# Transparent ball robot for rolling experiments

**Who and why**
- Our group studies how a closed ball can drive and steer itself. We build the robots for our own experiments, and change and repair them between trials.
- Students and cameras must see it working, so the ball is transparent and everything that drives it is inside.

**What it must do**
- Have three separately driven axes, for our control work
- Roll at 0.4 m/s or more, with no limit on turns
- Turn to a new heading on the spot
- Climb a 5 degree ramp that it faces
- Run 4 hours on one charge, at 12 V and an average of 15 W
- Let motion-capture cameras tell the two ends of the inner mechanism apart

**Limits**
- 450 mm across at most, with nothing sticking out
- 8 kg at most, so that one person can lift it onto a bench

**Use and surroundings**
- Smooth, dusty laboratory floors, 15 to 30 °C, dry
- It will run into walls at full speed and roll off 10 mm edges. Neither may damage it.
- The view must stay clear: running may not scratch or wear the window.

**Safety and service**
- The closed ball can be switched on, off and stopped from outside, without relying on its control program. A lost radio link also stops it.
- It may be opened for charging, with hand tools only.

**Volume and cost**
- 2 robots a year
- €7,000 per robot for parts and outside work. No single tool may cost more than €1,500.
- Worn or broken bought parts should be replaceable from catalogues.

# The design

## What the ramp asks

At the limits of 8 kg and 450 mm, a 5° ramp asks 8 × 9.81 × 0.225 × sin 5° = 1.5 N m, for as long as the climb lasts. That settles how the ball is driven.

| Choice | Option | At the limits | Result |
|---|---|---|---|
| Drive | Flywheels | 1 kg disc, 80 mm radius, 3000 rpm stores 1.0 N m s: 0.7 s of ramp | lost |
| | Cart on the shell's inside | wheels run on the window | lost |
| | Pendulum on an axle through the poles | can't turn on the spot | lost |
| | Pendulum on a carriage in a ring | holds torque, touches only the ring | chosen |
| Ring drive | Friction wheel | 3.8 N m / 0.185 m = 21 N, so 100 N of preload at a friction of 0.2 | lost |
| | Teeth | no preload | chosen |
| First motor | On the carriage | wires across an endless joint: slip ring | lost |
| | On the frame, geared through the pivot | no wire crosses an endless joint | chosen |
| Shell | Injection moulded | tool far above €1,500 | lost |
| | Thermoformed | one simple hollow tool | chosen |

I choose a 400 mm ball, which leaves room for a 60 Wh battery low down.

## A ring that keeps wheels off the window

An aluminium ring sits inside the equator. Two rockers run in it on four 30 mm acetal rollers. The rollers' 5 mm rims lie in a 5.2 mm square groove, whose flanks can't press them out. Beside the groove are 370 internal teeth of module 1.

No catalogue ring fits, and a shaped gear would strain the budget. The tooth gaps therefore have a full round root of 0.5 mm radius, which a 1 mm cutter can rout.

A frame turns between the rockers on two axles in line. A jack screw behind the latitude axle pushes the straight rocker outward and sets the rollers' play with the ring in place.

## Two endless axes and a third that leans

- **Longitude:** the carriage runs round the ring. With the ring level, this changes the heading.
- **Latitude:** the frame turns on its axle, which rolls the ball.
- **Swing:** the pendulum leans to the side, along the latitude axle. With the ring level, the longitude axis is upright and can't lean the weight; the swing still can.

The longitude motor turns a bronze sleeve round the fixed axle. Mitre gears pass the motion to a pinion in the ring. The price is coupling: one turn of latitude also moves longitude by 360 × 14/370 = 13.6°, which the controller cancels.

The swing stops at 26° each way on rubber buffers, because the battery box would meet the rollers past 30°.

## Torque: needed and given

The pendulum weighs about 2.0 kg, with its centre of mass some 117 mm down. Lying level it asks 2.0 × 9.81 × 0.117 = 2.3 N m. Each motor gives 24 mN m at its rated current, and I take the trains as 60 % efficient.

| Axis | Ratio | Needed | Rated | Speed |
|---|---|---|---|---|
| Longitude | 4.4 × 30/13 × 370/14 = 268 | 2.3 N m | 3.8 N m | 155°/s |
| Latitude | 72 × 48/12 = 288 | 2.3 N m | 4 N m | 145°/s |
| Swing | 288 | 2.3 N m, with the latitude axle upright | 4 N m | 145°/s |

Latitude and swing use the same type of gearmotor and pinion, which saves spares. Their pinions overhang the gearheads: 2.3 N m / 24 mm puts about 100 N across the shaft, 8 mm from the gearhead's face. The supplier must confirm that load, and about three times as much at the 7 N m peak.

At the 7 N m peak, a wheel's 4 mm face carries 290 N, so both large wheels are case-hardened.

## Where a bump goes

Nothing ties the rockers together, and the rollers' forces pass through the ball's centre. Each axle is therefore bent over the whole distance from there. I estimate 7 g for a wall at 0.5 m/s or a 10 mm drop. That gives 19 N m in the longitude axle, or 19 000 / (π × 8³ / 32) = 380 MPa. Needle bearings run directly on this axle, so it is hardened bearing steel.

The most heavily loaded pivot bearing, a 6801, then reaches about 0.93 of its static rating. The inside sags about 3.1 mm, and the battery box has 3.5 mm to the ring's teeth. Both figures need a test.

## Closing a formed shell

A formed wall varies, so nothing locates on it as formed. Each rim has a routed seat and a routed shoulder, which overlaps a collar on the ring by 1.5 mm. The collars set the gap between the rims, which squeezes the 2.5 mm foam gasket to 1.7 mm. Six M2.5 sealing screws per half only keep the shell on.

## Materials and processes for two robots a year

| Pieces | Material | Process | What it asks of the shape |
|---|---|---|---|
| Hemispheres | PET | thermoformed, routed | fits cut after forming |
| Ring | 6061-T6 | routed, anodised | round tooth roots |
| Rockers, frame | 6061-T6 | milled | rounded pocket corners |
| Motor plates, hangers, lid | 6061-T6 | laser; plates and hangers then milled | flat outlines |
| Rollers | acetal | turned | bearing seat at each end |
| Longitude axle | 100Cr6 | turned, hardened, ground | plain 8 mm journal |
| Latitude axle | 42CrMo4 | turned | filleted collar |
| Latitude and swing wheels | 16MnCr5 | turned, hobbed, hardened | open tooth ends |
| Ring pinion, longitude wheel | C45 | turned, hobbed | open tooth ends |
| Sleeve | phosphor bronze | turned | bored from one end |
| Gear cover, markers | PA12 | powder printed | cover's bearing seat machined |
| Base plate | stainless 304 | laser | flat |
| Battery box | DC01 | laser, folded | corner reliefs |

The base plate and box are steel on purpose: weight at the bottom is what drives the ball.

Gearmotors, bearings, mitre gears, motor pinions, battery, connectors and screws come from catalogues.

## Wires, stop switch and markers

All motors are on the frame and all boards on the pendulum, so leads cross only the swing. They bend round its axis. Five of the seven are tied on both sides of it; the latitude and swing encoders' ribbons are tied only on the pendulum, and still need a tie on the frame.

A key fob is to switch the robot on and off through its own receiver on the power board, and to drop the motor relay without the controller. A watchdog is also to drop the relay if the link or program fails. None of these parts is in the model yet.

A cone and a lobed lump, both pale, mark the two ends of the frame.

## Putting it together and opening it

1. Build the three drives, both rockers and the frame.
2. Slide the rockers onto the axles, then pass the ring over them from the side away from the gear cover.
3. Pin the rollers into their forks, set the play and lock the latitude axle.
4. Hang the pendulum, fit the battery box from below, and plug in the leads.
5. Stretch in the gasket and close the shell.

For charging, six screws free one hemisphere.

## Check against the brief

| Target | Verdict |
|---|---|
| Three driven axes | met: one gearmotor each, though the controller must cancel the coupling |
| 0.4 m/s, no limit on turns | met by calculation: 145°/s at 200 mm radius is 0.51 m/s, and longitude and latitude have no stops |
| New heading on the spot | missed in most positions: it needs the ring level, which comes every half turn, or 0.63 m; elsewhere it steers in a curve. This drive has no cheap cure, so I ask the buyer: may it first roll to the nearest level position, at most 0.63 / 2, or about 0.3 m, away? |
| 5° ramp, faced | met by calculation: 7.0 × 9.81 × 0.2 × sin 5° = 1.2 N m, of about 2.1 N m once the motors above the axle are deducted. Sideways, the swing alone holds about 4° |
| 4 h at 15 W | not shown: 12 V × 5 Ah = 60 Wh is exactly 4 h, with no reserve for losses or ageing. It needs a larger pack. The box has no room to grow toward the ring, so it must grow upward, with the boards stacked closer |
| Ends told apart | to be tested with the cameras |
| 450 mm, nothing sticking out | met by calculation: 400 mm; the edges of flush screw heads would stand out by about 0.1 mm, so their countersinks go 0.5 mm deeper. That puts the edges about 0.4 mm under the skin, which is there because a formed skin varies |
| 8 kg | met: rated at 7.0 kg, which is my sum of the parts |
| Wall and 10 mm edge | to be tested; margins are thin, and 7 g is an estimate. A harder knock would need a larger bearing than the 6801 and a stiffer bow rocker. The shell's own strength has yet to be worked out |
| Clear view | missed on the outside: no wheel touches the shell's inside, but the PET itself rolls on dusty floors and will scratch in time. A hard coat would only delay that. Will the buyer accept the hemispheres as wear parts, renewed from the same tool? The 20 mm ring also hides the equator |
| Dust, 15 to 30 °C | to be tested: gasket and sealing screws keep the dust out, but the closed shell also keeps the heat of 15 W in. How warm the battery and motors get in a 30 °C room must be calculated first |
| On, off and stop from outside, stop on a lost link | not shown: receiver, relay and watchdog must be designed in, then tested |
| Hand tools | met: six screws and a 1.5 mm hexagon key, but every charge means opening the ball |
| €7,000, tools under €1,500 | not costed, so quotes are needed before release; served by the formed shell, routed ring teeth, printed cover, one gearmotor type for two axes and catalogue parts |
| Spares from catalogues | met, except that the gearmotors' shafts must be cross-drilled for the pinions' pins; the supplier must say whether that is a catalogue option |

## Open points

The model that follows doesn't settle these yet:

- **Turning:** holds up the whole robot, as a no from the buyer means another drive.
- **Scratched shells:** hold up only the hemispheres.
- **Battery, stop circuit, knocks, heat and cost:** hold up the release.

design.py (build123d, millimetres) builds the pieces and their assembly, and ends with product, the parts list, where each made piece names the folder of its shop programs. Its other words: bodies: what moves as one, the first standing still; joins: how the copies of a body hold; joints: a tree, each at 0 in the pose drawn; flexible: thin and springy; stops: copies that meet at the end of a range; couples: gears, screws, belts and cables; rocks: how it rocks; cables: drawn only; order: each copy with the way it comes from, and how far; show: about six seconds of the product at work; in_place: wound, tied or threaded where it sits; yearly: how many are made in a year; spec: the ratings, loads, sizes and flows of such a product; drives: what moves each axis. Part 1 of 3:

FILE: design.py
"""Spherical rolling robot: a three-axis pendulum inside a clear shell."""

import math

from build123d import *


FRAME_PITCH = 12
RING_ROLL = 163
RING_STEPS = -3
SWING_RANGE = 26  # each way from square to the frame; the bottom block meets the rollers past 30, and the buffers give 3.6 at the very most

# Threads and fits
PITCH = {2.5: 0.45, 3: 0.5, 4: 0.7, 5: 0.8, 6: 1}  # ISO metric coarse
CLEAR = {2.5: 2.9, 3: 3.4, 4: 4.5}  # ISO 273 medium
SUNK_HEAD = {2.5: 5.6, 3: 6.72}  # ISO 10642
BUTTON_HEAD, BUTTON_SEAT = {3: (5.7, 1.65), 4: (7.6, 2.2)}, (6.5, 1.8)  # ISO 7380, and the counterbore for M3
CAP_HEAD = {2.5: (4.5, 2), 3: (5.5, 2.5), 4: (7, 3)}  # ISO 4762: diameter, key
KEY = {2.5: 1.5, 3: 2, 4: 2.5}  # hexagon keys of countersunk and button heads
LOCK_NUT = {4: (7, 3.2, 6.6, 5), 6: (10, 5.2, 9.4, 7)}  # ISO 10511: across flats and height of the hexagon, diameter and height of the collar
WASHER = {4: (9, 4.3, 0.8), 6: (12, 6.4, 1.6)}  # ISO 7089: outside, bore, thickness
INSERT = (4, 5)  # heat-set, M3: outside, length
TAPPING, TAPPING_HEAD, TAPPING_PILOT = (2.9, 32), (5.5, 2.4), 2.3  # pan-head screw for plastics
SLIP = 0.02  # off a shaft or spigot that is pushed in by hand
GRIP = 0.03  # of a plug in its socket
TIGHT, CUP_PRESS, ROLLER_PRESS = 0.015, 0.03, 0.08  # off the seats that bearings are pressed into: N7, R6 (reamed), and in acetal
RUN = 0.05  # off a shaft that runs in its bore
EDGE = 0.3  # lead-in chamfers
FLAT, AXLE_FLAT = 0.5, 1  # depth of the flats that set screws bear on
SET_SCREW, JACK_SCREW = 4, 8  # lengths of ISO 4026 M3 and M5; each ends flush with its hub
SPRING_PIN = (2, 8, 0.4)  # ISO 8752: diameter, length, wall
B684, B686 = (4, 9, 4, 5.6), (6, 13, 5, 8.2)  # bore, outside, width, inner ring's shoulder
B608, B6801, B6802 = (8, 22, 7, 12.5), (12, 21, 5, 14.9), (15, 24, 5, 17.9)  # the main pivots, likewise
THRUST, THRUST_BALL, THRUST_BALLS = (8, 16, 5), 2.5, 10  # F8-16M, between the frame and the sleeve: bore, outside, height

# Drawn cup needle bearing HK0808, between the longitude axle and its sleeve
NEEDLE_BEARING_BORE = 8  # shaft diameter, inside the needles
NEEDLE_BEARING_OD = 12  # outside diameter, once pressed in
NEEDLE_BEARING_L = 8  # width
NEEDLE_BEARING_NEEDLE = 1.5  # needle diameter
NEEDLE_BEARING_N = 15  # needles
NEEDLE_BEARING_WALL = 0.5  # cup wall

# Teeth, all 20 degrees, and brushed with lithium grease
MODULE = 1
PRESSURE = math.radians(20)
BACKLASH = 0.1
SHIFT = 0.3  # of the ring pinion; the motors carry stock pinions, which have none
RING_TEETH, RING_PINION_TEETH, MITRE_TEETH = 370, 14, 24
DRIVE_PINION_TEETH, DRIVE_WHEEL_TEETH = 12, 48  # 4 : 1
LONG_PINION_TEETH, LONG_WHEEL_TEETH = 13, 30  # 2.3 : 1
DRIVE_CENTRES = MODULE * (DRIVE_PINION_TEETH + DRIVE_WHEEL_TEETH) / 2
LONG_CENTRES = MODULE * (LONG_PINION_TEETH + LONG_WHEEL_TEETH) / 2

# Shell and ring
SHELL_R, SHELL_WALL = 200, 4
SEAM = 1.7  # the foam gasket as squeezed between the rims
GASKET_SHEET, GASKET_R = 2.5, 195.5  # sheet thickness, and the floor of its groove in the ring
SHELL_SCREWS, SHELL_SCREW_Z, SHELL_SCREW_DEPTH = 6, 7, 6.5
SHELL_SCREW_SUNK = 0.5  # the heads lie this deep: the edges of flush ones would stand out by 0.1, and a formed skin varies
RING_R, RING_H = 196.5, 20
COLLAR_R, COLLAR_Z = 198.2, GASKET_SHEET / 2 + 2  # a collar on each side of the gasket carries a hemisphere and sets the gasket's squeeze
SEAT_PLAY, SEAT_Z = 0.2, RING_H / 2 + 0.5  # the seat in each rim ends clear of the ring's face
SEAT_R, REBATE_R = RING_R + SEAT_PLAY, COLLAR_R + SEAT_PLAY  # the shoulder between them is routed at both edges, whatever the formed wall
RING_PITCH_R = MODULE * RING_TEETH / 2
RING_TIP_R = RING_PITCH_R - MODULE
RING_ROOT = 0.5  # a full round root
TEETH_Z, TEETH_RELIEF_R = (3, 7.4), 187  # the teeth stand clear of the rollers
RING_STEP_R = 188.5  # above the teeth, for their cutter's shank
TRACK_R, TRACK_H = 190.5, 5.2  # floor and height of the rollers' groove, whose square flanks can't press them out
RING_LIP_R, RING_BEVEL = 185, 5  # the plain lip beside it, bevelled to clear the mitre gear

# Rollers
ROLLER_D, ROLLER_T = 30, 5
ROLLER_HUB, ROLLER_RIB = 14, 2  # the hub holds a bearing on each side of a rib
ROLLER_L = 2 * B684[2] + ROLLER_RIB
ROLLER_PLAY, JACK_ROOM = 0.04, 0.5  # the jack screw behind the latitude axle sets the play, and can draw back by this room
ROLLER_CIRCLE = TRACK_R - ROLLER_D / 2 - ROLLER_PLAY
BAR_ANGLE, BOW_ANGLE = 34, 45  # the rollers stand this far to each side of a rocker's middle
PIN_D, PIN_HEAD, PIN_HEAD_T, PIN_SLOT, PIN_END, PIN_NUT_AF = 5.5, 9, 2, 1, 10.5, 7

# Rockers, each with x pointing away from the shell's centre
ARM_W, ARM_H, ARM_FILLET = 14, 18, 4.5
ARM_SLOT, ARM_WEB = 8, 6  # pockets in both faces, and the web between them
FORK_GAP, FORK_DEPTH = ROLLER_L + 1, 16.5  # the depth counts from the pin
BAR_X, BAR_HALF, BAR_SLOT = 155, 72, (27, 66)
HUB_X, HUB_W = (124, BAR_X + ARM_W / 2), 38  # a round boss between two lugs, which are flush with the arms
HUB_D, HUB_LIP, HUB_BORE = 27, 10, 19  # both bearings share one bore in the boss; it ends at this lip, in which the axle's nut is sunk
BOW_SLOT = (11, 36)  # degrees
CASE_X, CASE_R, CASE_W, CASE_H, CASE_BORE, CASE_BORE_DEPTH = 150, 183, 46, 32, 27, 20
CASE_BULGE, CASE_FILLET, PINION_ROOM, MITRE_ROOM = 15, 5.5, 18, 9
MESH_ROOM = 0.1  # for what the bow gives under the pendulum's weight
PINION_X = RING_PITCH_R - MODULE * (RING_PINION_TEETH / 2 + SHIFT) - MESH_ROOM
EAR_Y = 18.5  # screws of the pivot housing and the gear cover
COVER_D, COVER_X, COVER_R, COVER_EDGES = 60, 158, 191.5, (4, 6)  # a drum on the gear case: its flat inner face, its outer face, which follows the shell, and their rounded edges
COVER_Z = (CASE_H + math.sqrt(COVER_D**2 - CASE_W**2)) / 2  # its foot is as wide as the case
COVER_WALL, COVER_FLOOR_X, COVER_FLOOR_T, COVER_ROOM = 2.5, 166, 11, 16  # it is hollow, and open at the foot beside the floor that holds the pinion's bearing
COVER_SCREW_X, COVER_SCREW_SEAT = 170.5, (6, 7.5)  # the screws pass through the case, from counterbores
COVER_DOWEL_X, DOWEL_D, DOWEL_L, DOWEL_OUT, DOWEL_SLOT = 177.5, 3, 8, 3, 4  # the second dowel enters a slot of this length
TAP_DEPTH = 9  # blind M3 holes

# Longitude train, by distance from the shell's centre or from the ring's middle plane
MITRE_FACE, MITRE_BACK, MITRE_HUB, MITRE_BORE, MITRE_FRONT, MITRE_SCREW = 4, 20, 14, 6, 10, 17  # stock gear, from its apex
RING_PINION_Z, RING_PINION_BODY = (3, 8), 8
TOP_BEARING_Z, LOW_BEARING_Z, BEARING_RELIEF = 9, -20.5, 7  # the faces that look at the gears
PINION_FLOAT = 0.25  # the seat in the gear cover is deeper by this, so that the cover's screws never clamp the pinion's bearings
HOUSING_X, HOUSING_D, HOUSING_FLANGE, HOUSING_EAR, HOUSING_BORE = (131, PINION_X - MITRE_BACK), 26, 4, 9, 19
HOUSING_COLLAR = (29, 7)  # round the inner bearing: diameter, length
SLEEVE_HEAD, SLEEVE_HEAD_L, SLEEVE_DRILL, SLEEVE_BORE_DEPTH, CUPS_Z = 19, 9, 11.7, 30, (9.5, 21.5)  # no cup lies under the wheel's set screw
LONG_WHEEL_HUB, LONG_WHEEL_LIP, LONG_WHEEL_SCREW = 26, (15.2, 17.5), 7

# Frame
FRAME_X, FRAME_Y, FRAME_H, FRAME_WALL, FRAME_FLOOR, FRAME_FLANGE, FRAME_CORNER = 114, 62, 12, 3, 3, 7, 4.5
RIB_X, RIB_BOSS = 72, (16, 14)
FLANGE_HOLES = (60, 111)  # spare fixing holes beside the pivots
PAD_W, PAD_T, PIVOT_Y = 46, 12, 65  # the thick places that carry the plates
# The rollers' forces pass through the shell's centre, so each axle is bent on its whole distance from there. A wall at 0.5 m/s or a drop of 10 mm
# gives 7 g, of which the bow takes 0.6: 19 N m and 380 MPa in the longitude axle, and 0.93 of the static rating at most on its bearings (6801: 965 of 1040 N).
AXLE_D, AXLE_COLLAR, AXLE_FILLET, AXLE_FLAT_W = 8, 11, 0.3, 5
AXLE_TAIL, AXLE_SCREW_X = FRAME_X - RIB_X, 76.5  # the flats lie in the ribs, where the axles aren't bent
AXLE_TIP, AXLE_TIP_L, AXLE_TAPER = 6, 9, 2  # the thinner end in the rib leaves its set screw a wall
AXLE_SCREW_Z = AXLE_SCREW_X - FRAME_X
LONG_AXLE_END, LAT_AXLE_END = 150, HUB_X[1]
SPACER_BORE = AXLE_D + 2 * RUN
HOME_Y, HOME_GAP, MAGNET, GLUE = 38, 2, (4, 2), 0.1  # a Hall switch in the end wall sees a magnet in the straight rocker once a turn
SENSOR_D, SENSOR_PITCH, SENSOR_L = 5, 0.5, 28
MAGNET_X, MAGNET_LUG = 136, 8  # the face and width of the lug that carries the magnet

# Two pale markers of unlike shape stand on dark posts, so that cameras can tell the frame's ends apart
MARKERS, MARKER_POSTS, POST_D, POST_BORE = [(-90, -55), (107, -55)], (15, 20), 6, 3.2
LOBE = [(0, -3, 3, 6), (3, -4.5, 4, 7), (6.5, -7, 4.5, 8), (9, -13, 5, 9), (12, -17.5, 5, 10), (16, -18, 4.5, 10), (19, -16, 4, 8), (20.5, -11, 1.5, 4)]  # sections: height, both ends, width
CONE_D, CONE_H, CONE_TIP, CONE_EDGE = 13.5, 14, 4, 1.5  # before its foot and tip are rounded

# Drives, each with z out of its pad on the frame and y up
PLATE_T, PLATE_SCREW, PLATE_EAR, PLATE_NECK = 4, 17, 28, 18
LATITUDE_LEAN = 120  # where the latitude motor lies round its axle
WHEEL_Z, WHEEL_T, WHEEL_BORE, WHEEL_RECESS = 6, 4, 11, 1.5
WHEEL_SCREWS, WHEEL_HOLES = (12, 18), (15, 8)  # the swing's wheel: radii of the screw holes; radius and size of the lightening holes
HUB_SCREW, LAT_WHEEL_HOLES = 15, (16.5, 6)  # the same on the latitude wheel, which has the larger bearing
WHEEL_DISH = (42.5, 1)  # takes the screws' heads
PINION_Z, PINION_T, PINION_HUB, PINION_L, PINION_PIN = 5.5, 5, 9, 12, 8.5
GEARHEAD_D, GEARHEAD_L, GEARHEAD_PILOT, GEARHEAD_PCD = 26, {72: 34, 4.4: 28}, 10, 19
MOTOR_D, MOTOR_L, ENCODER_D, ENCODER_L = 29, 45, 25, 12
MOTOR_SHAFT, MOTOR_SHAFT_L, ENCODER_OUTLET = 5, 17, 14
BUSH_D, BUSH_COLLAR, BUSH_BORE, BUSH_SEAT = 6, 8, 4.3, 3
PIVOT_WASHER_T, PIVOT_WASHER_PILOT = 2, 1  # it spreads the pivot screw's clamp over the inner ring, whose bore centres it
STOP_ARM, STOP_LOBE, STOP_ROOT = 48, 16, (14, -3)  # the far hanger meets a buffer this far below its pivot; the swing plate's lobes carry them
BUFFER_D, BUFFER_BORE, STOP_POST = 14, 7.7, 8  # the rubber is stretched on
STOP_SEAT = 1  # each post stands in a counterbore of the plate, which locates it

# Pendulum, by height over the shell's centre
BASE_Z, BASE_T, BASE_W, BASE_L = -122, 4, 104, 168
BOX_W, BOX_L = 69, 166  # the bottom block is a folded steel box round the battery; its corners pass 3.5 inside the ring's teeth, and a knock of 7 g takes 3.1 of that
BOX_T, BOX_BEND, BOX_GAP, BOX_RELIEF = 1.5, 1.5, 0.3, 1  # sheet, inner radius, the gap at its corners and under the base plate, the relief past each bend
ROD_X, ROD_Y, ROD_D, ROD_L = 22, 72.5, 6, 35  # sleeves inside the box take the clamp of its screws, and keep the battery from sliding
BOX_Z, BOX_H = BASE_Z - ROD_L - BOX_T, ROD_L + BOX_T - BOX_GAP
LEAD_Y, LEAD_NOTCH = -45, (10, 10)  # the battery's leads leave through the left wall: width, depth
BATTERY, BATTERY_Z, BATTERY_CORNER = (65, 138, 34), BOX_Z + BOX_T, 3
FOAM = (56, 128, 1.5)  # the pad on the battery, which is squeezed to 1
DECK_Z = BASE_Z + BASE_T
HANGER_Y = PIVOT_Y + WHEEL_Z + WHEEL_T
HANGER_T, HANGER_W, HANGER_HEAD, HANGER_FOOT, HANGER_BORE = 8, 14, 19, (74, 7), 10
HANGER_FLUTE = (8, 3, 27, 103)  # width, depth, and its ends below the pivot
BASE_SCREW_X = 32  # into the hangers' feet
UPRIGHT_X, UPRIGHT_Y, UPRIGHT_W, UPRIGHT_T, UPRIGHT_H, UPRIGHT_SCREW = 42, -66, 17, 6, 91, 4.5
UPRIGHT_GROOVE = (2, 1.5, 5.5, 13)  # width, depth, place off the middle, start above the foot
UPRIGHT_SPARE = 77  # a free tapped hole
BOARD_T, BOARD_HOLE, BOARD_CORNER = 1.6, 3.2, 2
STACK, STACK_HOLES, LID_T = (84, 100), (74, 90), 2
STANDOFFS = (10, 20, 20, 15, 20)  # under the three drivers, the power board and the lid
STANDOFF_AF, STANDOFF_TAP, STUDS = 5.5, 6, {10: BASE_T, 15: 6, 20: 6}
LEVELS = [DECK_Z + sum(STANDOFFS[: k + 1]) + k * BOARD_T for k in range(len(STANDOFFS))]
LID_TOP = LEVELS[-1] + LID_T
CONTROLLER, CONTROLLER_Z, CONTROLLER_HOLES = (96, 60), -87.5, (2 * UPRIGHT_X, 53)
CONTROLLER_HOLE, SPACER_D, SPACER_L = 2.7, 5, 3  # for M2.5

# Sockets: x, y and the way that the mouth looks, on their boards
SIGNAL_AT, ENCODER_AT = (STACK[0] / 2, -26, 0), (STACK[0] / 2, 0, 0)
MOTOR_AT, SUPPLY_AT = (STACK[0] / 2, 24, 0), (-STACK[0] / 2, 24, 180)
HOME_AT = (STACK[0] / 2, 34.5, 0)
OUTLETS_AT = [(-STACK[0] / 2, y, 180) for y in (35, 13, 24)]
BATTERY_AT, LOGIC_AT = (-STACK[0] / 2, -2, 180), (-STACK[0] / 2, -28, 180)
BUS_AT, TERMINAL_AT = (41, 0, 90), (-42.5, 4, 180)
IDC_PITCH, IDC_W, IDC_PLUG_OUT, VH_PITCH, VH_PLUG_OUT, VH_Z, TERMINAL_PITCH = 2.54, 8.9, 8, 3.96, 3, 4, 5.08
VH_LEGS, VH_HOLE = 13.4, 1.7  # JST VH: from the posts' ends to the legs, and the legs' holes
PH_PITCH, PH_BODY, PH_LEGS, PH_PLUG_OUT = 2, (7.6, 7.9, 4.8), 6.25, 2  # JST PH, 3 poles; the legs count from the mouth

# Leads and their ties
LEAD_D, BATTERY_LEAD_D, SENSOR_LEAD_D = 1.6, 2.4, 1  # 0.5, 1.25 and 0.14 mm2
RIBBON_PITCH, LOOM_W = IDC_PITCH / 2, 13  # four leads side by side are as wide as a ribbon
TIE_W, TIE_T, TIE_HEAD, TIE_SLOT = 2.5, 1, (5, 3.6, 4.7), (3.5, 2)
WALL_TIE_X, MOTOR_TIE_Y, LID_TIE_X, LID_TIES_Y = 34, 10, 30, (ENCODER_AT[1], MOTOR_AT[1])

UP, DOWN = (Align.CENTER, Align.CENTER, Align.MIN), (Align.CENTER, Align.CENTER, Align.MAX)


def polar(radius, degrees):
    return radius * math.cos(math.radians(degrees)), radius * math.sin(math.radians(degrees))


def corners(width, length):
    return [(i * width / 2, j * length / 2) for j in (-1, 1) for i in (-1, 1)]


def stepped(start, steps, way=1, square=None):
    """(r, z) along a row of (diameter, end) steps, with its sharp corners chamfered. way: 1 for a shaft, -1 for a bore; square: a diameter that keeps its whole faces."""
    points = []
    for k, (d, end) in enumerate(steps):
        r, begin = d / 2, steps[k - 1][1] if k else start
        cut = min(EDGE, (end - begin) / 3)
        before, after = (d != square and (way * (d - steps[n][0]) > 3 * cut if 0 <= n < len(steps) else True) for n in (k - 1, k + 1))
        points += [(r - way * cut, begin), (r, begin + cut)] if before else [(r, begin)]
        points += [(r, end - cut), (r - way * cut, end)] if after else [(r, end)]
    return points


def half_section(outside, bore=None):
    """The sketch that a turned piece is revolved from."""
    inside = bore or [(0, outside[0][1]), (0, outside[-1][1])]
    with BuildSketch(Plane.XZ) as half:
        Polygon(*outside, *inside[::-1], align=None)
    return half.sketch


def blind(d, depth, at):
    """The sketch of a drilled hole with its 118 degree point, down the z axis of a plane."""
    with BuildSketch(Plane(at.origin, at.x_dir, -at.y_dir)) as half:
        Polygon((0, 0), (d / 2, 0), (d / 2, -depth), (0, -depth - 0.3 * d), align=None)
    return half.sketch


def drill(d, depth, at):
    revolve(blind(d, depth, at), Axis(at.origin, at.z_dir), mode=Mode.SUBTRACT)


def bore(d, depth, at):
    """A flat-bottomed seat with a lead-in, down the z axis of a plane."""
    with Locations(at):
        CounterSinkHole(d / 2, d / 2 + EDGE, depth, 90)


def blend(radius):
    """Rounds all inside corners of the sketch at hand, as a cutter leaves them."""
    offset(amount=radius)
    offset(amount=-radius)


def all_round(face, count, start=0):
    return Sketch([face.rotate(Axis.Z, start + k * 360 / count) for k in range(count)])


def tooth_gaps(teeth, shift=0):
    """The sketch of all that a hob takes from a blank; a tooth points along x."""
    pitch_r = MODULE * teeth / 2
    base, root, past = pitch_r * math.cos(PRESSURE), pitch_r - MODULE * (1.25 - shift), pitch_r + MODULE * (1.1 + shift)
    involute = lambda r: math.sqrt(max(r / base, 1) ** 2 - 1) - math.acos(min(base / r, 1))
    thick = MODULE * (math.pi / 2 + 2 * shift * math.tan(PRESSURE)) - BACKLASH
    flank = lambda r, side: polar(r, side * (180 / teeth - math.degrees(thick / (2 * pitch_r) + involute(pitch_r) - involute(r))))
    low, undercut = max(base, root + 0.3), teeth < 17 * (1 - shift)
    with BuildSketch() as gap:
        with BuildLine():
            for side in (1, -1):
                ThreePointArc(flank(low, side), flank((low + past) / 2, side), flank(past, side))
            floor = [(root, (0.9 if undercut else 0.7) * flank(low, side)[1]) for side in (1, -1)]
            Polyline(flank(low, 1), *floor, flank(low, -1))
            ThreePointArc(flank(past, 1), (past, 0), flank(past, -1))
        make_face()
    return all_round(gap.face(), teeth, 180 / teeth)


def tip_d(teeth, shift=0):
    return MODULE * (teeth + 2 + 2 * shift)


# ---- Shell


def shell_screw_seats(z):
    """Planes on the shell's skin that look outward, level with the ring."""
    return [Plane((*polar(math.sqrt(SHELL_R**2 - z**2), a), z), (0, 0, 1), (*polar(1, a), 0)) for a in range(0, 360, 360 // SHELL_SCREWS)]


def make_hemisphere():
    with BuildPart() as dome:
        with BuildSketch(Plane.XZ):
            Circle(SHELL_R)
            Circle(SHELL_R - SHELL_WALL, mode=Mode.SUBTRACT)
            with Locations((0, SEAM / 2)):
                Rectangle(SHELL_R, SHELL_R, align=Align.MIN, mode=Mode.INTERSECT)
            Rectangle(2 * SEAT_R, 2 * SEAT_Z, mode=Mode.SUBTRACT)
            Rectangle(2 * REBATE_R, 2 * COLLAR_Z, mode=Mode.SUBTRACT)
        revolve(axis=Axis.Z, revolution_arc=360)
        for seat in shell_screw_seats(SHELL_SCREW_Z):
            with Locations(seat.offset(0.2)):
                CounterSinkHole(CLEAR[2.5] / 2, SUNK_HEAD[2.5] / 2 + 0.2 + SHELL_SCREW_SUNK, 2 * SHELL_WALL, 90)
    return dome.part


def gasket_outline():
    with BuildSketch() as plan:
        Circle(SHELL_R)
        Circle(GASKET_R, mode=Mode.SUBTRACT)
    return plan.sketch


def make_gasket():
    with BuildPart() as gasket:
        extrude(gasket_outline(), GASKET_SHEET / 2, both=True)
    return gasket.part


def ring_gap():
    """A tooth gap of the ring, on the x axis: the centre of its root, and its upper flank from the root to beyond the tips."""
    half = (math.pi * MODULE / 2 + 1.5 * BACKLASH) / 2
    centre = RING_PITCH_R + (half - RING_ROOT / math.cos(PRESSURE)) / math.tan(PRESSURE)
    mouth = RING_TIP_R - 0.2
    return centre, (centre + RING_ROOT * math.sin(PRESSURE), RING_ROOT * math.cos(PRESSURE)), (mouth, half + (RING_PITCH_R - mouth) * math.tan(PRESSURE))


def make_ring():
    top, half = RING_H / 2, GASKET_SHEET / 2
    upper = [(GASKET_R, half), (COLLAR_R, half), (COLLAR_R, COLLAR_Z), (RING_R, COLLAR_Z), (RING_R, top - EDGE), (RING_R - EDGE, top)]
    outside = [(r, -z) for r, z in upper[::-1]] + upper
    track = [(RING_LIP_R, -TRACK_H / 2), (TRACK_R, -TRACK_H / 2), (TRACK_R, TRACK_H / 2), (TEETH_RELIEF_R, TRACK_H / 2)]
    teeth = [(TEETH_RELIEF_R, TEETH_Z[0]), (RING_TIP_R, TEETH_Z[0]), (RING_TIP_R, TEETH_Z[1]), (RING_STEP_R, TEETH_Z[1])]
    inside = [(RING_LIP_R + RING_BEVEL, -top), (RING_LIP_R, RING_BEVEL - top), *track, *teeth, (RING_STEP_R, top)]
    centre, root, mouth = ring_gap()
    with BuildSketch() as gap:
        with BuildLine():
            ThreePointArc(root, (centre + RING_ROOT, 0), (root[0], -root[1]))
            Polyline(root, mouth, (mouth[0], -mouth[1]), (root[0], -root[1]))
        make_face()
    with BuildPart() as ring:
        revolve(half_section(outside, inside), Axis.Z)
        for seat in shell_screw_seats(SHELL_SCREW_Z) + shell_screw_seats(-SHELL_SCREW_Z):
            drill(2.5, SHELL_R - RING_R + SHELL_SCREW_DEPTH, seat)
        extrude(all_round(gap.face(), RING_TEETH), RING_H, (0, 0, 1), mode=Mode.SUBTRACT)
    return ring.part


# ---- Carriage

ROLLER_RIM = stepped(-ROLLER_L / 2, [(ROLLER_HUB, -ROLLER_T / 2), (ROLLER_D, ROLLER_T / 2), (ROLLER_HUB, ROLLER_L / 2)])
ROLLER_BORE = stepped(-ROLLER_L / 2, [(B684[1] - ROLLER_PRESS, -ROLLER_RIB / 2), (BEARING_RELIEF, ROLLER_RIB / 2), (B684[1] - ROLLER_PRESS, ROLLER_L / 2)], -1)
ROLLER_SPACER = ([(PIN_D / 2, 0), (PIN_D / 2, ROLLER_RIB)], B684[0] + 2 * RUN)  # outside and bore
PIN_THREAD = (3, 2.3, -ROLLER_L / 2 - 1, -ROLLER_L / 2 + 0.2)  # size; diameter and ends of its relief
ROLLER_PIN = stepped(-PIN_END, [PIN_THREAD[::2], PIN_THREAD[1::2], (B684[0], ROLLER_L / 2), (PIN_D - SLIP, ARM_H / 2), (PIN_HEAD, ARM_H / 2 + PIN_HEAD_T)])
ROLLER_NUT = stepped(-ARM_H / 2 - PIN_HEAD_T, [(PIN_HEAD, -ARM_H / 2), (PIN_D - SLIP, -ROLLER_L / 2)])


def make_roller():
    with BuildPart() as roller:
        revolve(half_section(ROLLER_RIM, ROLLER_BORE), Axis.Z)
    return roller.part


def make_roller_pin():
    with BuildPart() as pin:
        revolve(half_section(ROLLER_PIN), Axis.Z)
        with Locations((0, 0, ARM_H / 2 + PIN_HEAD_T)):
            Box(2 * PIN_HEAD, PIN_SLOT, 2 * PIN_SLOT, mode=Mode.SUBTRACT)  # for a screwdriver
    return pin.part


def make_roller_nut():
    with BuildPart() as nut:
        revolve(half_section(ROLLER_NUT), Axis.Z)
        Box(PIN_NUT_AF, 2 * PIN_HEAD, 2 * ARM_H, mode=Mode.INTERSECT)  # spanner flats
        Hole(3 / 2)
    return nut.part


def fork(pin, heading):
    """Cuts the forks at both ends of a rocker; pin and heading are those of the arm at +y."""
    for side in (1, -1):
        with Locations(Location((pin[0], side * pin[1], 0), side * heading)):
            Box(2 * FORK_DEPTH, 2 * ARM_W, FORK_GAP, mode=Mode.SUBTRACT)
            Hole(PIN_D / 2)


def pockets(slots):
    """Sinks the slots into both faces of a rocker, down to its web."""
    for side in (1, -1):
        extrude(slots.moved(Pos(0, 0, side * ARM_WEB / 2)), ARM_H, (0, 0, side), mode=Mode.SUBTRACT)


BAR_PIN, BOW_PIN = polar(ROLLER_CIRCLE, BAR_ANGLE), polar(ROLLER_CIRCLE, BOW_ANGLE)
BAR_FORK = BAR_PIN, math.degrees(math.atan2(BAR_PIN[1] - BAR_HALF, BAR_PIN[0] - BAR_X))
BOW_FORK = BOW_PIN, BOW_ANGLE + 90


def straight_outline():
    x, y = BAR_PIN
    with BuildSketch() as plan:
        for side in (1, -1):
            SlotCenterPoint((BAR_X, 0), (BAR_X, side * BAR_HALF), ARM_W)
            SlotCenterPoint(((BAR_X + x) / 2, side * (BAR_HALF + y) / 2), (x, side * y), ARM_W)
        with Locations((sum(HUB_X) / 2, 0)):
            Rectangle(HUB_X[1] - HUB_X[0], HUB_W)
        with Locations((MAGNET_X, HOME_Y)):
            Rectangle(BAR_X - MAGNET_X, MAGNET_LUG, align=(Align.MIN, Align.CENTER))
        blend(ARM_FILLET)
    return plan.sketch


def straight_slots():
    with BuildSketch() as slots:
        for side in (1, -1):
            SlotCenterPoint((BAR_X, side * sum(BAR_SLOT) / 2), (BAR_X, side * BAR_SLOT[1]), ARM_SLOT)
    return slots.sketch


def hub_section():
    with BuildSketch(Plane.YZ.offset(HUB_X[0])) as section:
        Rectangle(HUB_W, ARM_H)
        Circle(HUB_D / 2)
        fillet([v for v in section.vertices() if abs(v.X) < HUB_D / 2 and abs(abs(v.Y) - ARM_H / 2) < 0.01], ARM_FILLET)
    return section.sketch


def make_straight_rocker():
    with BuildPart() as rocker:
        extrude(straight_outline(), ARM_H / 2, both=True)
        extrude(hub_section(), HUB_X[1] - HUB_X[0], (1, 0, 0))
        pockets(straight_slots())
        fork(*BAR_FORK)
        bore(B608[1], HUB_X[1] - HUB_X[0] - HUB_LIP, Plane((HUB_X[0], 0, 0), z_dir=(-1, 0, 0)))
        with Locations(Plane.YZ.offset(HUB_X[1])):
            Hole(HUB_BORE / 2, HUB_X[1] - HUB_X[0])
        for y in (HUB_SCREW, -HUB_SCREW):
            drill(3, TAP_DEPTH, Plane((HUB_X[0], y, 0), z_dir=(-1, 0, 0)))
        with Locations(Plane((MAGNET_X, HOME_Y, 0), z_dir=(-1, 0, 0))):
            Hole((MAGNET[0] + GLUE) / 2, MAGNET[1])
    return rocker.part


def case_outline():
    with BuildSketch() as plan:
        Circle(CASE_R)
        with Locations((CASE_X, 0)):
            Rectangle(CASE_R, CASE_W, align=(Align.MIN, Align.CENTER), mode=Mode.INTERSECT)
        with Locations((PINION_X, 0)):
            Circle(CASE_BULGE / 2)  # round the pinion's bearing
        blend(CASE_FILLET)
    return plan.sketch


def bow_arc(start, end):
    return Edge.make_three_point_arc(*(polar(ROLLER_CIRCLE, a) for a in (start, (start + end) / 2, end)))


def bow_outline():
    with BuildSketch() as plan:
        SlotArc(bow_arc(-BOW_ANGLE, BOW_ANGLE), ARM_W)
        add(case_outline())
        blend(ARM_FILLET)
    return plan.sketch


def bow_slots():
    with BuildSketch() as slots:
        for side in (1, -1):
            SlotArc(bow_arc(side * BOW_SLOT[0], side * BOW_SLOT[1]), ARM_SLOT)
    return slots.sketch


def make_bow_rocker():
    under = lambda x, y, z=-CASE_H / 2: Plane((x, y, z), z_dir=(0, 0, -1))
    inner = lambda y: Plane((CASE_X, y, 0), z_dir=(-1, 0, 0))
    with BuildPart() as rocker:
        extrude(bow_outline(), ARM_H / 2, both=True)
        extrude(case_outline(), CASE_H / 2, both=True)
        pockets(bow_slots())
        fork(*BOW_FORK)
        bore(CASE_BORE, CASE_BORE_DEPTH, inner(0))
        with Locations(under(PINION_X, 0)):
            Hole(CASE_BORE / 2, MITRE_ROOM)
            Hole(PINION_ROOM / 2, CASE_H / 2 + TOP_BEARING_Z)
            Hole(BEARING_RELIEF / 2, CASE_H / 2 + TOP_BEARING_Z + B684[2] + 1)
        bore(B684[1], B684[2], under(PINION_X, 0, TOP_BEARING_Z))
        for y in (EAR_Y, -EAR_Y):
            drill(3, TAP_DEPTH, inner(y))
            drill(DOWEL_D, DOWEL_L - DOWEL_OUT + 1, under(COVER_DOWEL_X, y))
            with Locations((COVER_SCREW_X, y, CASE_H / 2)):
                CounterBoreHole(CLEAR[3] / 2, COVER_SCREW_SEAT[0] / 2, COVER_SCREW_SEAT[1])
    return rocker.part


def cover_drum(inset):
    """The gear cover's skin, or with an inset its hollow."""
    with BuildPart() as drum:
        with BuildSketch(Plane.YZ.offset(COVER_X + inset)), Locations(Location((0, COVER_Z), -90)):
            Circle(COVER_D / 2 - inset)
        extrude(amount=COVER_R - COVER_X)
        Sphere(COVER_R - inset, rotation=(0, 0, 180), mode=Mode.INTERSECT)
        for kind, radius in zip((GeomType.PLANE, GeomType.SPHERE), COVER_EDGES):
            fillet(drum.faces().filter_by(kind).edges(), radius - inset)
    return drum.part


def make_gear_cover():
    """It shuts the gear case and carries the ring pinion's second bearing; z counts from the ring's middle plane."""
    foot, seat = Plane.XY.offset(CASE_H / 2), -LOW_BEARING_Z - CASE_H / 2
    under = lambda x, y, depth=0: Plane((x, y, CASE_H / 2 + depth), z_dir=(0, 0, -1))
    with BuildPart() as hollow:
        add(cover_drum(COVER_WALL))
        with Locations((COVER_FLOOR_X, 0, 0)):
            Box(COVER_D, COVER_D, CASE_H / 2 + COVER_FLOOR_T, align=(Align.MIN, Align.CENTER, Align.MIN), mode=Mode.SUBTRACT)
    with BuildPart() as cover:
        add(cover_drum(0))
        split(bisect_by=foot)
        add(hollow.part, mode=Mode.SUBTRACT)
        with Locations(under(PINION_X, 0)):
            Hole(COVER_ROOM / 2, seat)
            Hole(BEARING_RELIEF / 2, COVER_FLOOR_T)
        bore(B684[1], B684[2] + PINION_FLOAT, under(PINION_X, 0, seat))
        with Locations(*[under(COVER_SCREW_X, y) for y in (EAR_Y, -EAR_Y)]):
            Hole(INSERT[0] / 2, INSERT[1] + 2)
        drill(DOWEL_D, DOWEL_OUT + 2, under(COVER_DOWEL_X, EAR_Y))
        with BuildSketch(foot), Locations((COVER_DOWEL_X, -EAR_Y)):
            SlotOverall(DOWEL_SLOT, DOWEL_D, rotation=90)
        extrude(amount=DOWEL_OUT + 1, mode=Mode.SUBTRACT)
    return cover.part


HOUSING_L, FLANGE_Z = HOUSING_X[1] - HOUSING_X[0], CASE_X - HOUSING_X[0]
HOUSING = stepped(0, [(HOUSING_COLLAR[0], FLANGE_Z - HOUSING_FLANGE), (2 * EAR_Y + HOUSING_EAR, FLANGE_Z), (CASE_BORE - SLIP, HOUSING_L)])
HOUSING_WAIST = (HOUSING_COLLAR[1], FLANGE_Z - HOUSING_FLANGE)
HOUSING_INSIDE = stepped(0, [(B6802[1], B6802[2]), (HOUSING_BORE, HOUSING_L - B6801[2]), (B6801[1], HOUSING_L)], -1)


def make_pivot_housing():
    with BuildPart() as housing:
        revolve(half_section(HOUSING, HOUSING_INSIDE), Axis.Z)
        revolve(half_section(*([(d / 2, z) for z in HOUSING_WAIST] for d in (HOUSING_COLLAR[0], HOUSING_D))), Axis.Z, mode=Mode.SUBTRACT)
        Box(CASE_W + 2, CASE_H, HOUSING_L, align=UP, mode=Mode.INTERSECT)  # the flange ends flush with the gear case
        with GridLocations(2 * EAR_Y, 0, 2, 1):
            Hole(CLEAR[3] / 2)
    return housing.part


def flat(d, z, length, depth=FLAT):
    """Mills a flat for a set screw on the +x side of a shaft."""
    with Locations((d / 2 - depth, 0, z)):
        Box(d, d, length, align=(Align.MIN, Align.CENTER, Align.CENTER), mode=Mode.SUBTRACT)


def set_screw_hole(radius, z):
    with Locations(Plane((radius, 0, z), z_dir=(1, 0, 0))):
        Hole(3 / 2, radius)


RING_PINION = stepped(LOW_BEARING_Z - B684[2], [(B684[0], LOW_BEARING_Z), (PIN_D, -MITRE_BACK), (MITRE_BORE - SLIP, -MITRE_FRONT), (RING_PINION_BODY, RING_PINION_Z[0]),
                                                (tip_d(RING_PINION_TEETH, SHIFT), RING_PINION_Z[1]), (PIN_D, TOP_BEARING_Z), (B684[0], TOP_BEARING_Z + B684[2])])


def make_ring_pinion():
    with BuildPart() as pinion:
        revolve(half_section(RING_PINION), Axis.Z)
        extrude(tooth_gaps(RING_PINION_TEETH, SHIFT), TOP_BEARING_Z, (0, 0, 1), mode=Mode.SUBTRACT)
        flat(MITRE_BORE, -MITRE_SCREW, AXLE_FLAT_W)
    return pinion.part


SLEEVE_X = FRAME_X + WHEEL_Z
SLEEVE_MITRE = PINION_X - SLEEVE_X  # the mitre gears' apex
SLEEVE_NECK = SLEEVE_MITRE - MITRE_BACK - B6801[2] - EDGE  # beyond the needle cups, and short of the outer bearing
SLEEVE = stepped(0, [(SLEEVE_HEAD - SLIP, SLEEVE_HEAD_L), (B6802[0], SLEEVE_NECK), (B6801[0], SLEEVE_MITRE - MITRE_BACK), (MITRE_BORE - SLIP, SLEEVE_MITRE - MITRE_FRONT)])
THRUST_SEAT, CUP_SEAT = PLATE_T + THRUST[2] - WHEEL_Z, NEEDLE_BEARING_OD - CUP_PRESS  # depth of the one, diameter of the other
SLEEVE_INSIDE = stepped(0, [(THRUST[1] + RUN, THRUST_SEAT), (CUP_SEAT, SLEEVE_BORE_DEPTH)], -1)[:-2] + [(CUP_SEAT / 2, SLEEVE_BORE_DEPTH)]


def make_sleeve():
    with BuildPart() as sleeve:
        revolve(half_section(SLEEVE), Axis.Z)
        drill(SLEEVE_DRILL, SLEEVE_BORE_DEPTH + 0.5, -Plane.XY)
        revolve(half_section(SLEEVE_INSIDE), Axis.Z, mode=Mode.SUBTRACT)  # seats of the thrust bearing and the needle cups
        flat(SLEEVE_HEAD, LONG_WHEEL_SCREW, AXLE_FLAT_W)
        flat(MITRE_BORE, SLEEVE_MITRE - MITRE_SCREW, AXLE_FLAT_W)
    return sleeve.part


LONG_WHEEL_L = HOUSING_X[0] - SLEEVE_X
LONG_WHEEL = stepped(0, [(tip_d(LONG_WHEEL_TEETH), WHEEL_T), (LONG_WHEEL_HUB, LONG_WHEEL_L - 0.6), (LONG_WHEEL_LIP[1], LONG_WHEEL_L)])
LONG_WHEEL_INSIDE = stepped(0, [(SLEEVE_HEAD, SLEEVE_HEAD_L), (LONG_WHEEL_LIP[0], LONG_WHEEL_L)], -1)  # its lip lies between the sleeve's head and the bearing


def make_longitude_wheel():
    with BuildPart() as wheel:
        revolve(half_section(LONG_WHEEL, LONG_WHEEL_INSIDE), Axis.Z)
        extrude(tooth_gaps(LONG_WHEEL_TEETH), WHEEL_T, (0, 0, 1), mode=Mode.SUBTRACT)
        set_screw_hole(LONG_WHEEL_HUB / 2, LONG_WHEEL_SCREW)
    return wheel.part


DRIVE_WHEEL = stepped(0, [(tip_d(DRIVE_WHEEL_TEETH), WHEEL_T)])
WHEEL_WINDOWS = (45, 90, 135, -45, -90, -135)
SWING_WHEEL = (B686, WHEEL_BORE, WHEEL_SCREWS, WHEEL_HOLES)  # bearing, bore, screws, lightening holes
LAT_WHEEL = (B608, HUB_BORE, (HUB_SCREW, -HUB_SCREW), LAT_WHEEL_HOLES)


def wheel_inside(size, hole):
    """The recess centres a wheel on its bearing, and holds the outer ring."""
    return stepped(0, [WHEEL_DISH, (hole, WHEEL_T - WHEEL_RECESS), (size[1], WHEEL_T)], -1)


def spur_wheel(size, hole, screws, windows):
    with BuildPart() as wheel:
        revolve(half_section(DRIVE_WHEEL, wheel_inside(size, hole)), Axis.Z)
        extrude(tooth_gaps(DRIVE_WHEEL_TEETH), WHEEL_T, (0, 0, 1), mode=Mode.SUBTRACT)
        with Locations(*[(x, 0) for x in screws]):
            Hole(CLEAR[3] / 2)
        with Locations(*[polar(windows[0], a) for a in WHEEL_WINDOWS]):
            Hole(windows[1] / 2)
    return wheel.part


def make_drive_wheel():
    return spur_wheel(*SWING_WHEEL)


def make_latitude_wheel():
    return spur_wheel(*LAT_WHEEL)


# ---- Frame

BEARING_Z = WHEEL_Z + WHEEL_T - WHEEL_RECESS  # where a wheel's bearing begins, over its pad
LIP_Z = HUB_X[1] - HUB_LIP - FRAME_X  # where the outer bearing of the straight rocker ends
AXLE_THREAD = (6, 4.6, LIP_Z - 0.5, LIP_Z + 1.5)  # size; diameter and ends of its relief
AXLE_END = stepped(-AXLE_TAIL, [(AXLE_TIP - SLIP, 0)])[:2] + [((AXLE_TIP - SLIP) / 2, AXLE_TIP_L - AXLE_TAIL), ((AXLE_D - SLIP) / 2, AXLE_TIP_L + AXLE_TAPER - AXLE_TAIL)]
AXLE_COLLAR_Z = (PLATE_T + JACK_ROOM, BEARING_Z)
LAT_AXLE = AXLE_END + stepped(0, [(AXLE_D - SLIP, AXLE_COLLAR_Z[0]), (AXLE_COLLAR, AXLE_COLLAR_Z[1]), (B608[0], AXLE_THREAD[2]), AXLE_THREAD[1::2], (AXLE_THREAD[0], LAT_AXLE_END - FRAME_X)])[2:]
LONG_AXLE = AXLE_END + stepped(0, [(AXLE_D - SLIP, PLATE_T), (NEEDLE_BEARING_BORE, LONG_AXLE_END - FRAME_X)])[2:]
AXLE_HOLE = AXLE_TAIL + 2 * JACK_ROOM  # depth
SPACER = LIP_Z - BEARING_Z - 2 * B608[2]
SPACERS = {"inner": (stepped(0, [(AXLE_COLLAR, SPACER)]), SPACER_BORE), "outer": (stepped(0, [(B608[1] - RUN, SPACER)]), HUB_BORE)}  # outside and bore
CLAMP_Z = BEARING_Z + B686[2]  # the outer face of a hanger's bearing
PIVOT_BUSH = stepped(-BUSH_SEAT + 0.5, [(BUSH_D - SLIP, PLATE_T), (BUSH_COLLAR, BEARING_Z), (B686[0], CLAMP_Z - PIVOT_WASHER_PILOT - 0.2)], square=BUSH_COLLAR)
PIVOT_WASHER = stepped(-PIVOT_WASHER_PILOT, [(B686[0] - SLIP, 0), (BUSH_COLLAR, PIVOT_WASHER_T)], square=BUSH_COLLAR)


def axle(profile, shoulders=()):
    with BuildPart() as shaft:
        revolve(half_section(profile), Axis.Z)
        for z in shoulders:
            fillet(min((e for e in shaft.edges().filter_by(GeomType.CIRCLE) if abs(e.arc_center.Z - z) < 0.01), key=lambda e: e.radius), AXLE_FILLET)
        flat(AXLE_TIP, AXLE_SCREW_Z, AXLE_FLAT_W, AXLE_FLAT)
    return shaft.part


def make_latitude_axle():
    return axle(LAT_AXLE, AXLE_COLLAR_Z)


def make_longitude_axle():
    return axle(LONG_AXLE)


def bearing_spacer(outside, hole):
    with BuildPart() as spacer:
        revolve(half_section(outside), Axis.Z)
        Hole(hole / 2)
    return spacer.part


def make_inner_spacer():
    return bearing_spacer(*SPACERS["inner"])


def make_outer_spacer():
    return bearing_spacer(*SPACERS["outer"])


def make_roller_spacer():
    return bearing_spacer(*ROLLER_SPACER)


def make_pivot_bush():
    with BuildPart() as bush:
        revolve(half_section(PIVOT_BUSH), Axis.Z)
        Hole(BUSH_BORE / 2)
    return bush.part


def make_pivot_washer():
    return bearing_spacer(PIVOT_WASHER, BUSH_BORE)


def frame_outline():
    with BuildSketch() as plan:
        RectangleRounded(2 * FRAME_X, 2 * FRAME_Y, FRAME_CORNER)
        RectangleRounded(PAD_W, 2 * PIVOT_Y, 1)
        blend(FRAME_CORNER)
    return plan.sketch


def frame_bays(inset):
    """The three bays between walls and ribs, drawn in by inset."""
    with BuildSketch() as bays:
        Rectangle(2 * (FRAME_X - FRAME_WALL - inset), 2 * (FRAME_Y - FRAME_WALL - inset))
        with GridLocations(2 * RIB_X, 0, 2, 1):
            Rectangle(FRAME_WALL + 2 * inset, 2 * FRAME_Y, mode=Mode.SUBTRACT)
        fillet(bays.vertices(), FRAME_CORNER)
    return bays.sketch


def frame_pockets():
    with BuildSketch() as pockets:
        add(frame_bays(0))
        with GridLocations(2 * FRAME_X, 0, 2, 1):
            Rectangle(2 * PAD_T, PAD_W, mode=Mode.SUBTRACT)
        with GridLocations(0, 2 * PIVOT_Y, 1, 2):
            Rectangle(PAD_W, 2 * PAD_T, mode=Mode.SUBTRACT)
        with GridLocations(2 * RIB_X, 0, 2, 1):
            Rectangle(*RIB_BOSS, mode=Mode.SUBTRACT)
        roots = [(FRAME_X - FRAME_WALL, PAD_W / 2), (PAD_W / 2, FRAME_Y - FRAME_WALL), (RIB_X + FRAME_WALL / 2, RIB_BOSS[1] / 2), (RIB_X - FRAME_WALL / 2, RIB_BOSS[1] / 2)]
        fillet([v for v in pockets.vertices() if any(math.dist((abs(v.X), abs(v.Y)), p) < 0.01 for p in roots)], 2.2)
    return pockets.sketch


def pad(turn):
    """The face of a pad: z outward, y up. turn: 0 latitude, 90 swing, 180 longitude, 270 the near pivot."""
    return Plane((*polar(PIVOT_Y if turn % 180 else FRAME_X, turn), 0), (*polar(1, turn + 90), 0), (*polar(1, turn), 0))


def make_frame():
    with BuildPart() as frame:
        extrude(frame_outline(), FRAME_H / 2, both=True)
        with BuildSketch(Plane.XY.offset(FRAME_FLOOR - FRAME_H / 2)):
            add(frame_pockets())
        extrude(amount=FRAME_H, mode=Mode.SUBTRACT)
        extrude(frame_bays(FRAME_FLANGE), FRAME_H, both=True, mode=Mode.SUBTRACT)
        for turn in range(0, 360, 90):
            with Locations(pad(turn)), GridLocations(2 * PLATE_SCREW, 0, 2, 1):
                Hole(3 / 2, PAD_T + 1)
            if turn % 180:
                drill(BUSH_D, BUSH_SEAT, pad(turn))
                drill(4, PAD_T + 1, pad(turn))
            else:
                bore(AXLE_D, PAD_T + 1, pad(turn))
                drill(AXLE_TIP, AXLE_HOLE, pad(turn))
        with Locations(pad(0)):
            Hole(5 / 2, AXLE_TAIL + JACK_SCREW)
            with Locations((HOME_Y, 0)):
                Hole(SENSOR_D / 2, FRAME_WALL)
        with Locations(*corners(*FLANGE_HOLES), *MARKERS):
            Hole(CLEAR[3] / 2)
        with Locations(-Plane.XY.offset(-FRAME_H / 2)), GridLocations(2 * AXLE_SCREW_X, 0, 2, 1):
            Hole(3 / 2, FRAME_H / 2)  # set screws
    return frame.part


def marker_pilot(post):
    """The hole for a marker's screw, which comes up through the frame's flange and the post."""
    with Locations(-Plane.XY):
        Hole(TAPPING_PILOT / 2, TAPPING[1] - FRAME_FLOOR - post + 1)


def make_lobed_marker():
    with BuildPart() as marker:
        for z, left, right, width in LOBE:
            with BuildSketch(Plane.XY.offset(z)), Locations(((left + right) / 2, 0)):
                Ellipse((right - left) / 2, width / 2)
        loft()
        marker_pilot(MARKER_POSTS[0])
    return marker.part


def make_cone_marker():
    with BuildPart() as marker:
        Cone(CONE_D / 2, CONE_TIP / 2, CONE_H, align=UP)
        fillet(marker.edges().filter_by(GeomType.CIRCLE), CONE_EDGE)
        marker_pilot(MARKER_POSTS[1])
    return marker.part


PLATE_SCREWS = [(PLATE_SCREW, 0), (-PLATE_SCREW, 0)]
STOP_AT = Vector((HANGER_W + BUFFER_D) / 2, -STOP_ARM).rotate(Axis.Z, SWING_RANGE)
STOPS = [(side * STOP_AT.X, STOP_AT.Y) for side in (1, -1)]
MOTOR_SEATS = {"latitude": (DRIVE_CENTRES, LATITUDE_LEAN), "longitude": (LONG_CENTRES, 90), "swing": (DRIVE_CENTRES, 90)}


def gearhead_screws(centres, lean):
    x, y = polar(centres, lean)
    return [(x + dx, y + dy) for dx, dy in (polar(GEARHEAD_PCD / 2, lean + a) for a in (0, 120, 240))]

def plate_outline(seat=None, stops=(), thrust=False):
    with BuildSketch() as plan:
        RectangleRounded(PAD_W, FRAME_H, 2)
        if thrust:
            Circle(THRUST[1] / 2)  # backs the thrust bearing all round
        if seat:
            x, y = polar(*seat)
            with Locations((x, y)):
                Circle(PLATE_EAR / 2)
            foot = max(x, PLATE_NECK / 2 - PAD_W / 2 + 3)
            Polygon((foot - PLATE_NECK / 2, 0), (foot + PLATE_NECK / 2, 0), (x + PLATE_NECK / 2, y), (x - PLATE_NECK / 2, y), align=None)
        for x, y in stops:
            SlotCenterPoint(((x + math.copysign(STOP_ROOT[0], x)) / 2, (y + STOP_ROOT[1]) / 2), (x, y), STOP_LOBE)
        if stops:
            blend(PLATE_T / 2)
    return plan.sketch


def plate(pilot, seat=None, stops=(), thrust=False):
    """The axle or bush locates it, and its screws only clamp."""
    with BuildPart() as piece:
        extrude(plate_outline(seat, stops, thrust), PLATE_T)
        if pilot == AXLE_D:
            bore(pilot, PLATE_T, Plane.XY.offset(PLATE_T))
        with Locations(Plane.XY.offset(PLATE_T)):
            Hole(pilot / 2)
            with Locations(*PLATE_SCREWS):
                CounterBoreHole(CLEAR[3] / 2, BUTTON_SEAT[0] / 2, BUTTON_SEAT[1])
            for stop in stops:
                with Locations(stop):
                    CounterBoreHole(CLEAR[4] / 2, (STOP_POST + RUN) / 2, STOP_SEAT)
            if seat:
                with Locations(polar(*seat)):
                    Hole(GEARHEAD_PILOT / 2)
                with Locations(*gearhead_screws(*seat)):
                    CounterSinkHole(CLEAR[2.5] / 2, SUNK_HEAD[2.5] / 2, counter_sink_angle=90)
    return piece.part


def make_latitude_plate():
    return plate(AXLE_D, MOTOR_SEATS["latitude"])


def make_longitude_plate():
    return plate(AXLE_D, MOTOR_SEATS["longitude"], thrust=True)


def make_swing_plate():
    return plate(BUSH_D, MOTOR_SEATS["swing"], STOPS)


def make_pivot_plate():
    return plate(BUSH_D)


# ---- Pendulum


def hanger_outline():
    with BuildSketch() as plan:
        Circle(HANGER_HEAD / 2)
        Rectangle(HANGER_W, -DECK_Z, align=(Align.CENTER, Align.MAX))
        with Locations((0, DECK_Z)):
            Rectangle(*HANGER_FOOT, align=(Align.CENTER, Align.MIN))
        fillet([v for v in plan.vertices() if abs(abs(v.X) - HANGER_W / 2) < 0.01], ARM_FILLET)
    return plan.sketch


def hanger_flute():
    width, _, top, low = HANGER_FLUTE
    with BuildSketch() as flute:
        SlotCenterPoint((0, -(top + low) / 2), (0, -low), width)
    return flute.sketch


def make_hanger():
    """z = 0 is the face toward the frame; y is up."""
    with BuildPart() as hanger:
        extrude(hanger_outline(), HANGER_T)
        with BuildSketch(Plane.XY.offset(HANGER_T)):
            add(hanger_flute())
        extrude(amount=-HANGER_FLUTE[1], mode=Mode.SUBTRACT)
        bore(B686[1] - TIGHT, B686[2] - WHEEL_RECESS, -Plane.XY)
        Hole(HANGER_BORE / 2)
        with Locations(*[(0, -r) for r in WHEEL_SCREWS]):
            Hole(3 / 2)
        with Locations(*[Plane((side * BASE_SCREW_X, DECK_Z, HANGER_T / 2), z_dir=(0, -1, 0)) for side in (1, -1)]):
            Hole(3 / 2, HANGER_FOOT[1])
    return hanger.part


RODS = corners(2 * ROD_X, 2 * ROD_Y)
BASE_SCREWS = corners(2 * BASE_SCREW_X, 2 * HANGER_Y + HANGER_T)
UPRIGHT_FEET = [(x + dx, UPRIGHT_Y) for x in (-UPRIGHT_X, UPRIGHT_X) for dx in (-UPRIGHT_SCREW, UPRIGHT_SCREW)]
UPRIGHT_HOLES = [(0, CONTROLLER_Z - DECK_Z + side * CONTROLLER_HOLES[1] / 2) for side in (-1, 1)] + [(0, UPRIGHT_SPARE)]


def base_outline():
    """As wide as the stack, and wider under the uprights."""
    with BuildSketch() as plan:
        RectangleRounded(STACK[0], BASE_L, 3)
        with Locations((0, UPRIGHT_Y)):
            RectangleRounded(BASE_W, 3 * UPRIGHT_T, 3)
    return plan.sketch


def make_base_plate():
    with BuildPart() as base:
        extrude(base_outline(), BASE_T)
        for places, d in ((RODS, 4), (corners(*STACK_HOLES), 3)):
            with Locations(*places):
                Hole(d / 2)
        with Locations(*[Plane((x, y, 0), z_dir=(0, 0, -1)) for x, y in BASE_SCREWS + UPRIGHT_FEET]):
            CounterSinkHole(CLEAR[3] / 2, SUNK_HEAD[3] / 2, counter_sink_angle=90)
    return base.part


BOX_EDGE = BOX_BEND + BOX_T  # the bends' outer radius
BOX_FLOOR = (BOX_W - 2 * BOX_EDGE, BOX_L - 2 * BOX_EDGE)  # between the bends
BOX_SIDE = BOX_L - 2 * (BOX_T + BOX_GAP)  # the side walls stand between the end walls, which have the whole width


def box_folds(plane, width):
    """The section of the floor with two of its bends."""
    with BuildSketch(plane) as section:
        with Locations((0, BOX_H)):
            RectangleRounded(width, 2 * BOX_H, BOX_EDGE)
            RectangleRounded(width - 2 * BOX_T, 2 * (BOX_H - BOX_T), BOX_BEND, mode=Mode.SUBTRACT)
        Rectangle(width, 2 * BOX_EDGE, mode=Mode.INTERSECT)
    return section.sketch


def make_battery_box():
    with BuildPart() as box:
        extrude(box_folds(Plane.XZ, BOX_W), BOX_FLOOR[1] / 2 - BOX_RELIEF, both=True)
        extrude(box_folds(Plane.YZ, BOX_L), BOX_FLOOR[0] / 2 - BOX_RELIEF, both=True)
        fillet(box.edges().filter_by(Axis.Z), BOX_T / 2)  # the reliefs' ends
        with BuildSketch(Plane.XY.offset(BOX_EDGE)):
            with GridLocations(BOX_W - BOX_T, 0, 2, 1):
                Rectangle(BOX_T, BOX_SIDE)
            with GridLocations(0, BOX_L - BOX_T, 1, 2):
                Rectangle(BOX_W, BOX_T)
        extrude(amount=BOX_H - BOX_EDGE)
        with BuildSketch(Plane.YZ), Locations((LEAD_Y, BOX_H)):
            SlotOverall(2 * LEAD_NOTCH[1], LEAD_NOTCH[0], rotation=90)
        extrude(amount=-BOX_W, mode=Mode.SUBTRACT)
        with Locations(*RODS):
            Hole(CLEAR[4] / 2)
    return box.part


def pad_outline():
    with BuildSketch() as plan:
        RectangleRounded(*FOAM[:2], BATTERY_CORNER)
    return plan.sketch


def make_battery_pad():
    with BuildPart() as foam:
        extrude(pad_outline(), FOAM[2])
    return foam.part


def upright_grooves():
    width, _, off, start = UPRIGHT_GROOVE
    with BuildSketch() as grooves:
        for x in (off, -off):
            SlotCenterPoint((x, UPRIGHT_H), (x, start), width)
    return grooves.sketch


def make_upright():
    """z = 0 is the grooved face, y runs up from the foot."""
    with BuildPart() as upright:
        Box(UPRIGHT_W, UPRIGHT_H, UPRIGHT_T, align=(Align.CENTER, Align.MIN, Align.MAX))
        extrude(upright_grooves(), -UPRIGHT_GROOVE[1], mode=Mode.SUBTRACT)
        with Locations(*UPRIGHT_HOLES):
            Hole(2.5 / 2)
        for x in (UPRIGHT_SCREW, -UPRIGHT_SCREW):
            drill(3, TAP_DEPTH, Plane((x, 0, -UPRIGHT_T / 2), z_dir=(0, -1, 0)))
    return upright.part


def panel_outline(size, holes, hole):
    with BuildSketch() as plan:
        RectangleRounded(*size, BOARD_CORNER)
        with Locations(*corners(*holes)):
            Circle(hole / 2, mode=Mode.SUBTRACT)
    return plan.sketch


def vh_poles(ways):
    return [(k - (ways - 1) / 2) * VH_PITCH for k in range(ways)]


def panel(size, holes, thickness, hole, headers=()):
    """headers: (place, poles) of the power headers, whose legs take large holes."""
    with BuildPart() as piece:
        extrude(panel_outline(size, holes, hole), thickness)
        for (x, y, turn), ways in headers:
            with Locations(Location((x, y), turn)), Locations(*[(-VH_LEGS, pole) for pole in vh_poles(ways)]):
                Hole(VH_HOLE / 2)
    return piece.part


def lid_outline():
    with BuildSketch() as plan:
        add(panel_outline(STACK, STACK_HOLES, CLEAR[3]))
        with Locations(*[(LID_TIE_X, y) for y in LID_TIES_Y]), GridLocations(0, LOOM_W + TIE_SLOT[1], 1, 2):
            RectangleRounded(*TIE_SLOT, 0.5, mode=Mode.SUBTRACT)
    return plan.sketch


def make_lid():
    with BuildPart() as lid:
        extrude(lid_outline(), LID_T)
    return lid.part


def make_driver_board():
    return panel(STACK, STACK_HOLES, BOARD_T, BOARD_HOLE, [(MOTOR_AT, 2), (SUPPLY_AT, 2)])


def make_power_board():
    return panel(STACK, STACK_HOLES, BOARD_T, BOARD_HOLE, [(at, 2) for at in (*OUTLETS_AT, BATTERY_AT)] + [(LOGIC_AT, 3)])


def make_controller_board():
    return panel(CONTROLLER, CONTROLLER_HOLES, BOARD_T, CONTROLLER_HOLE)
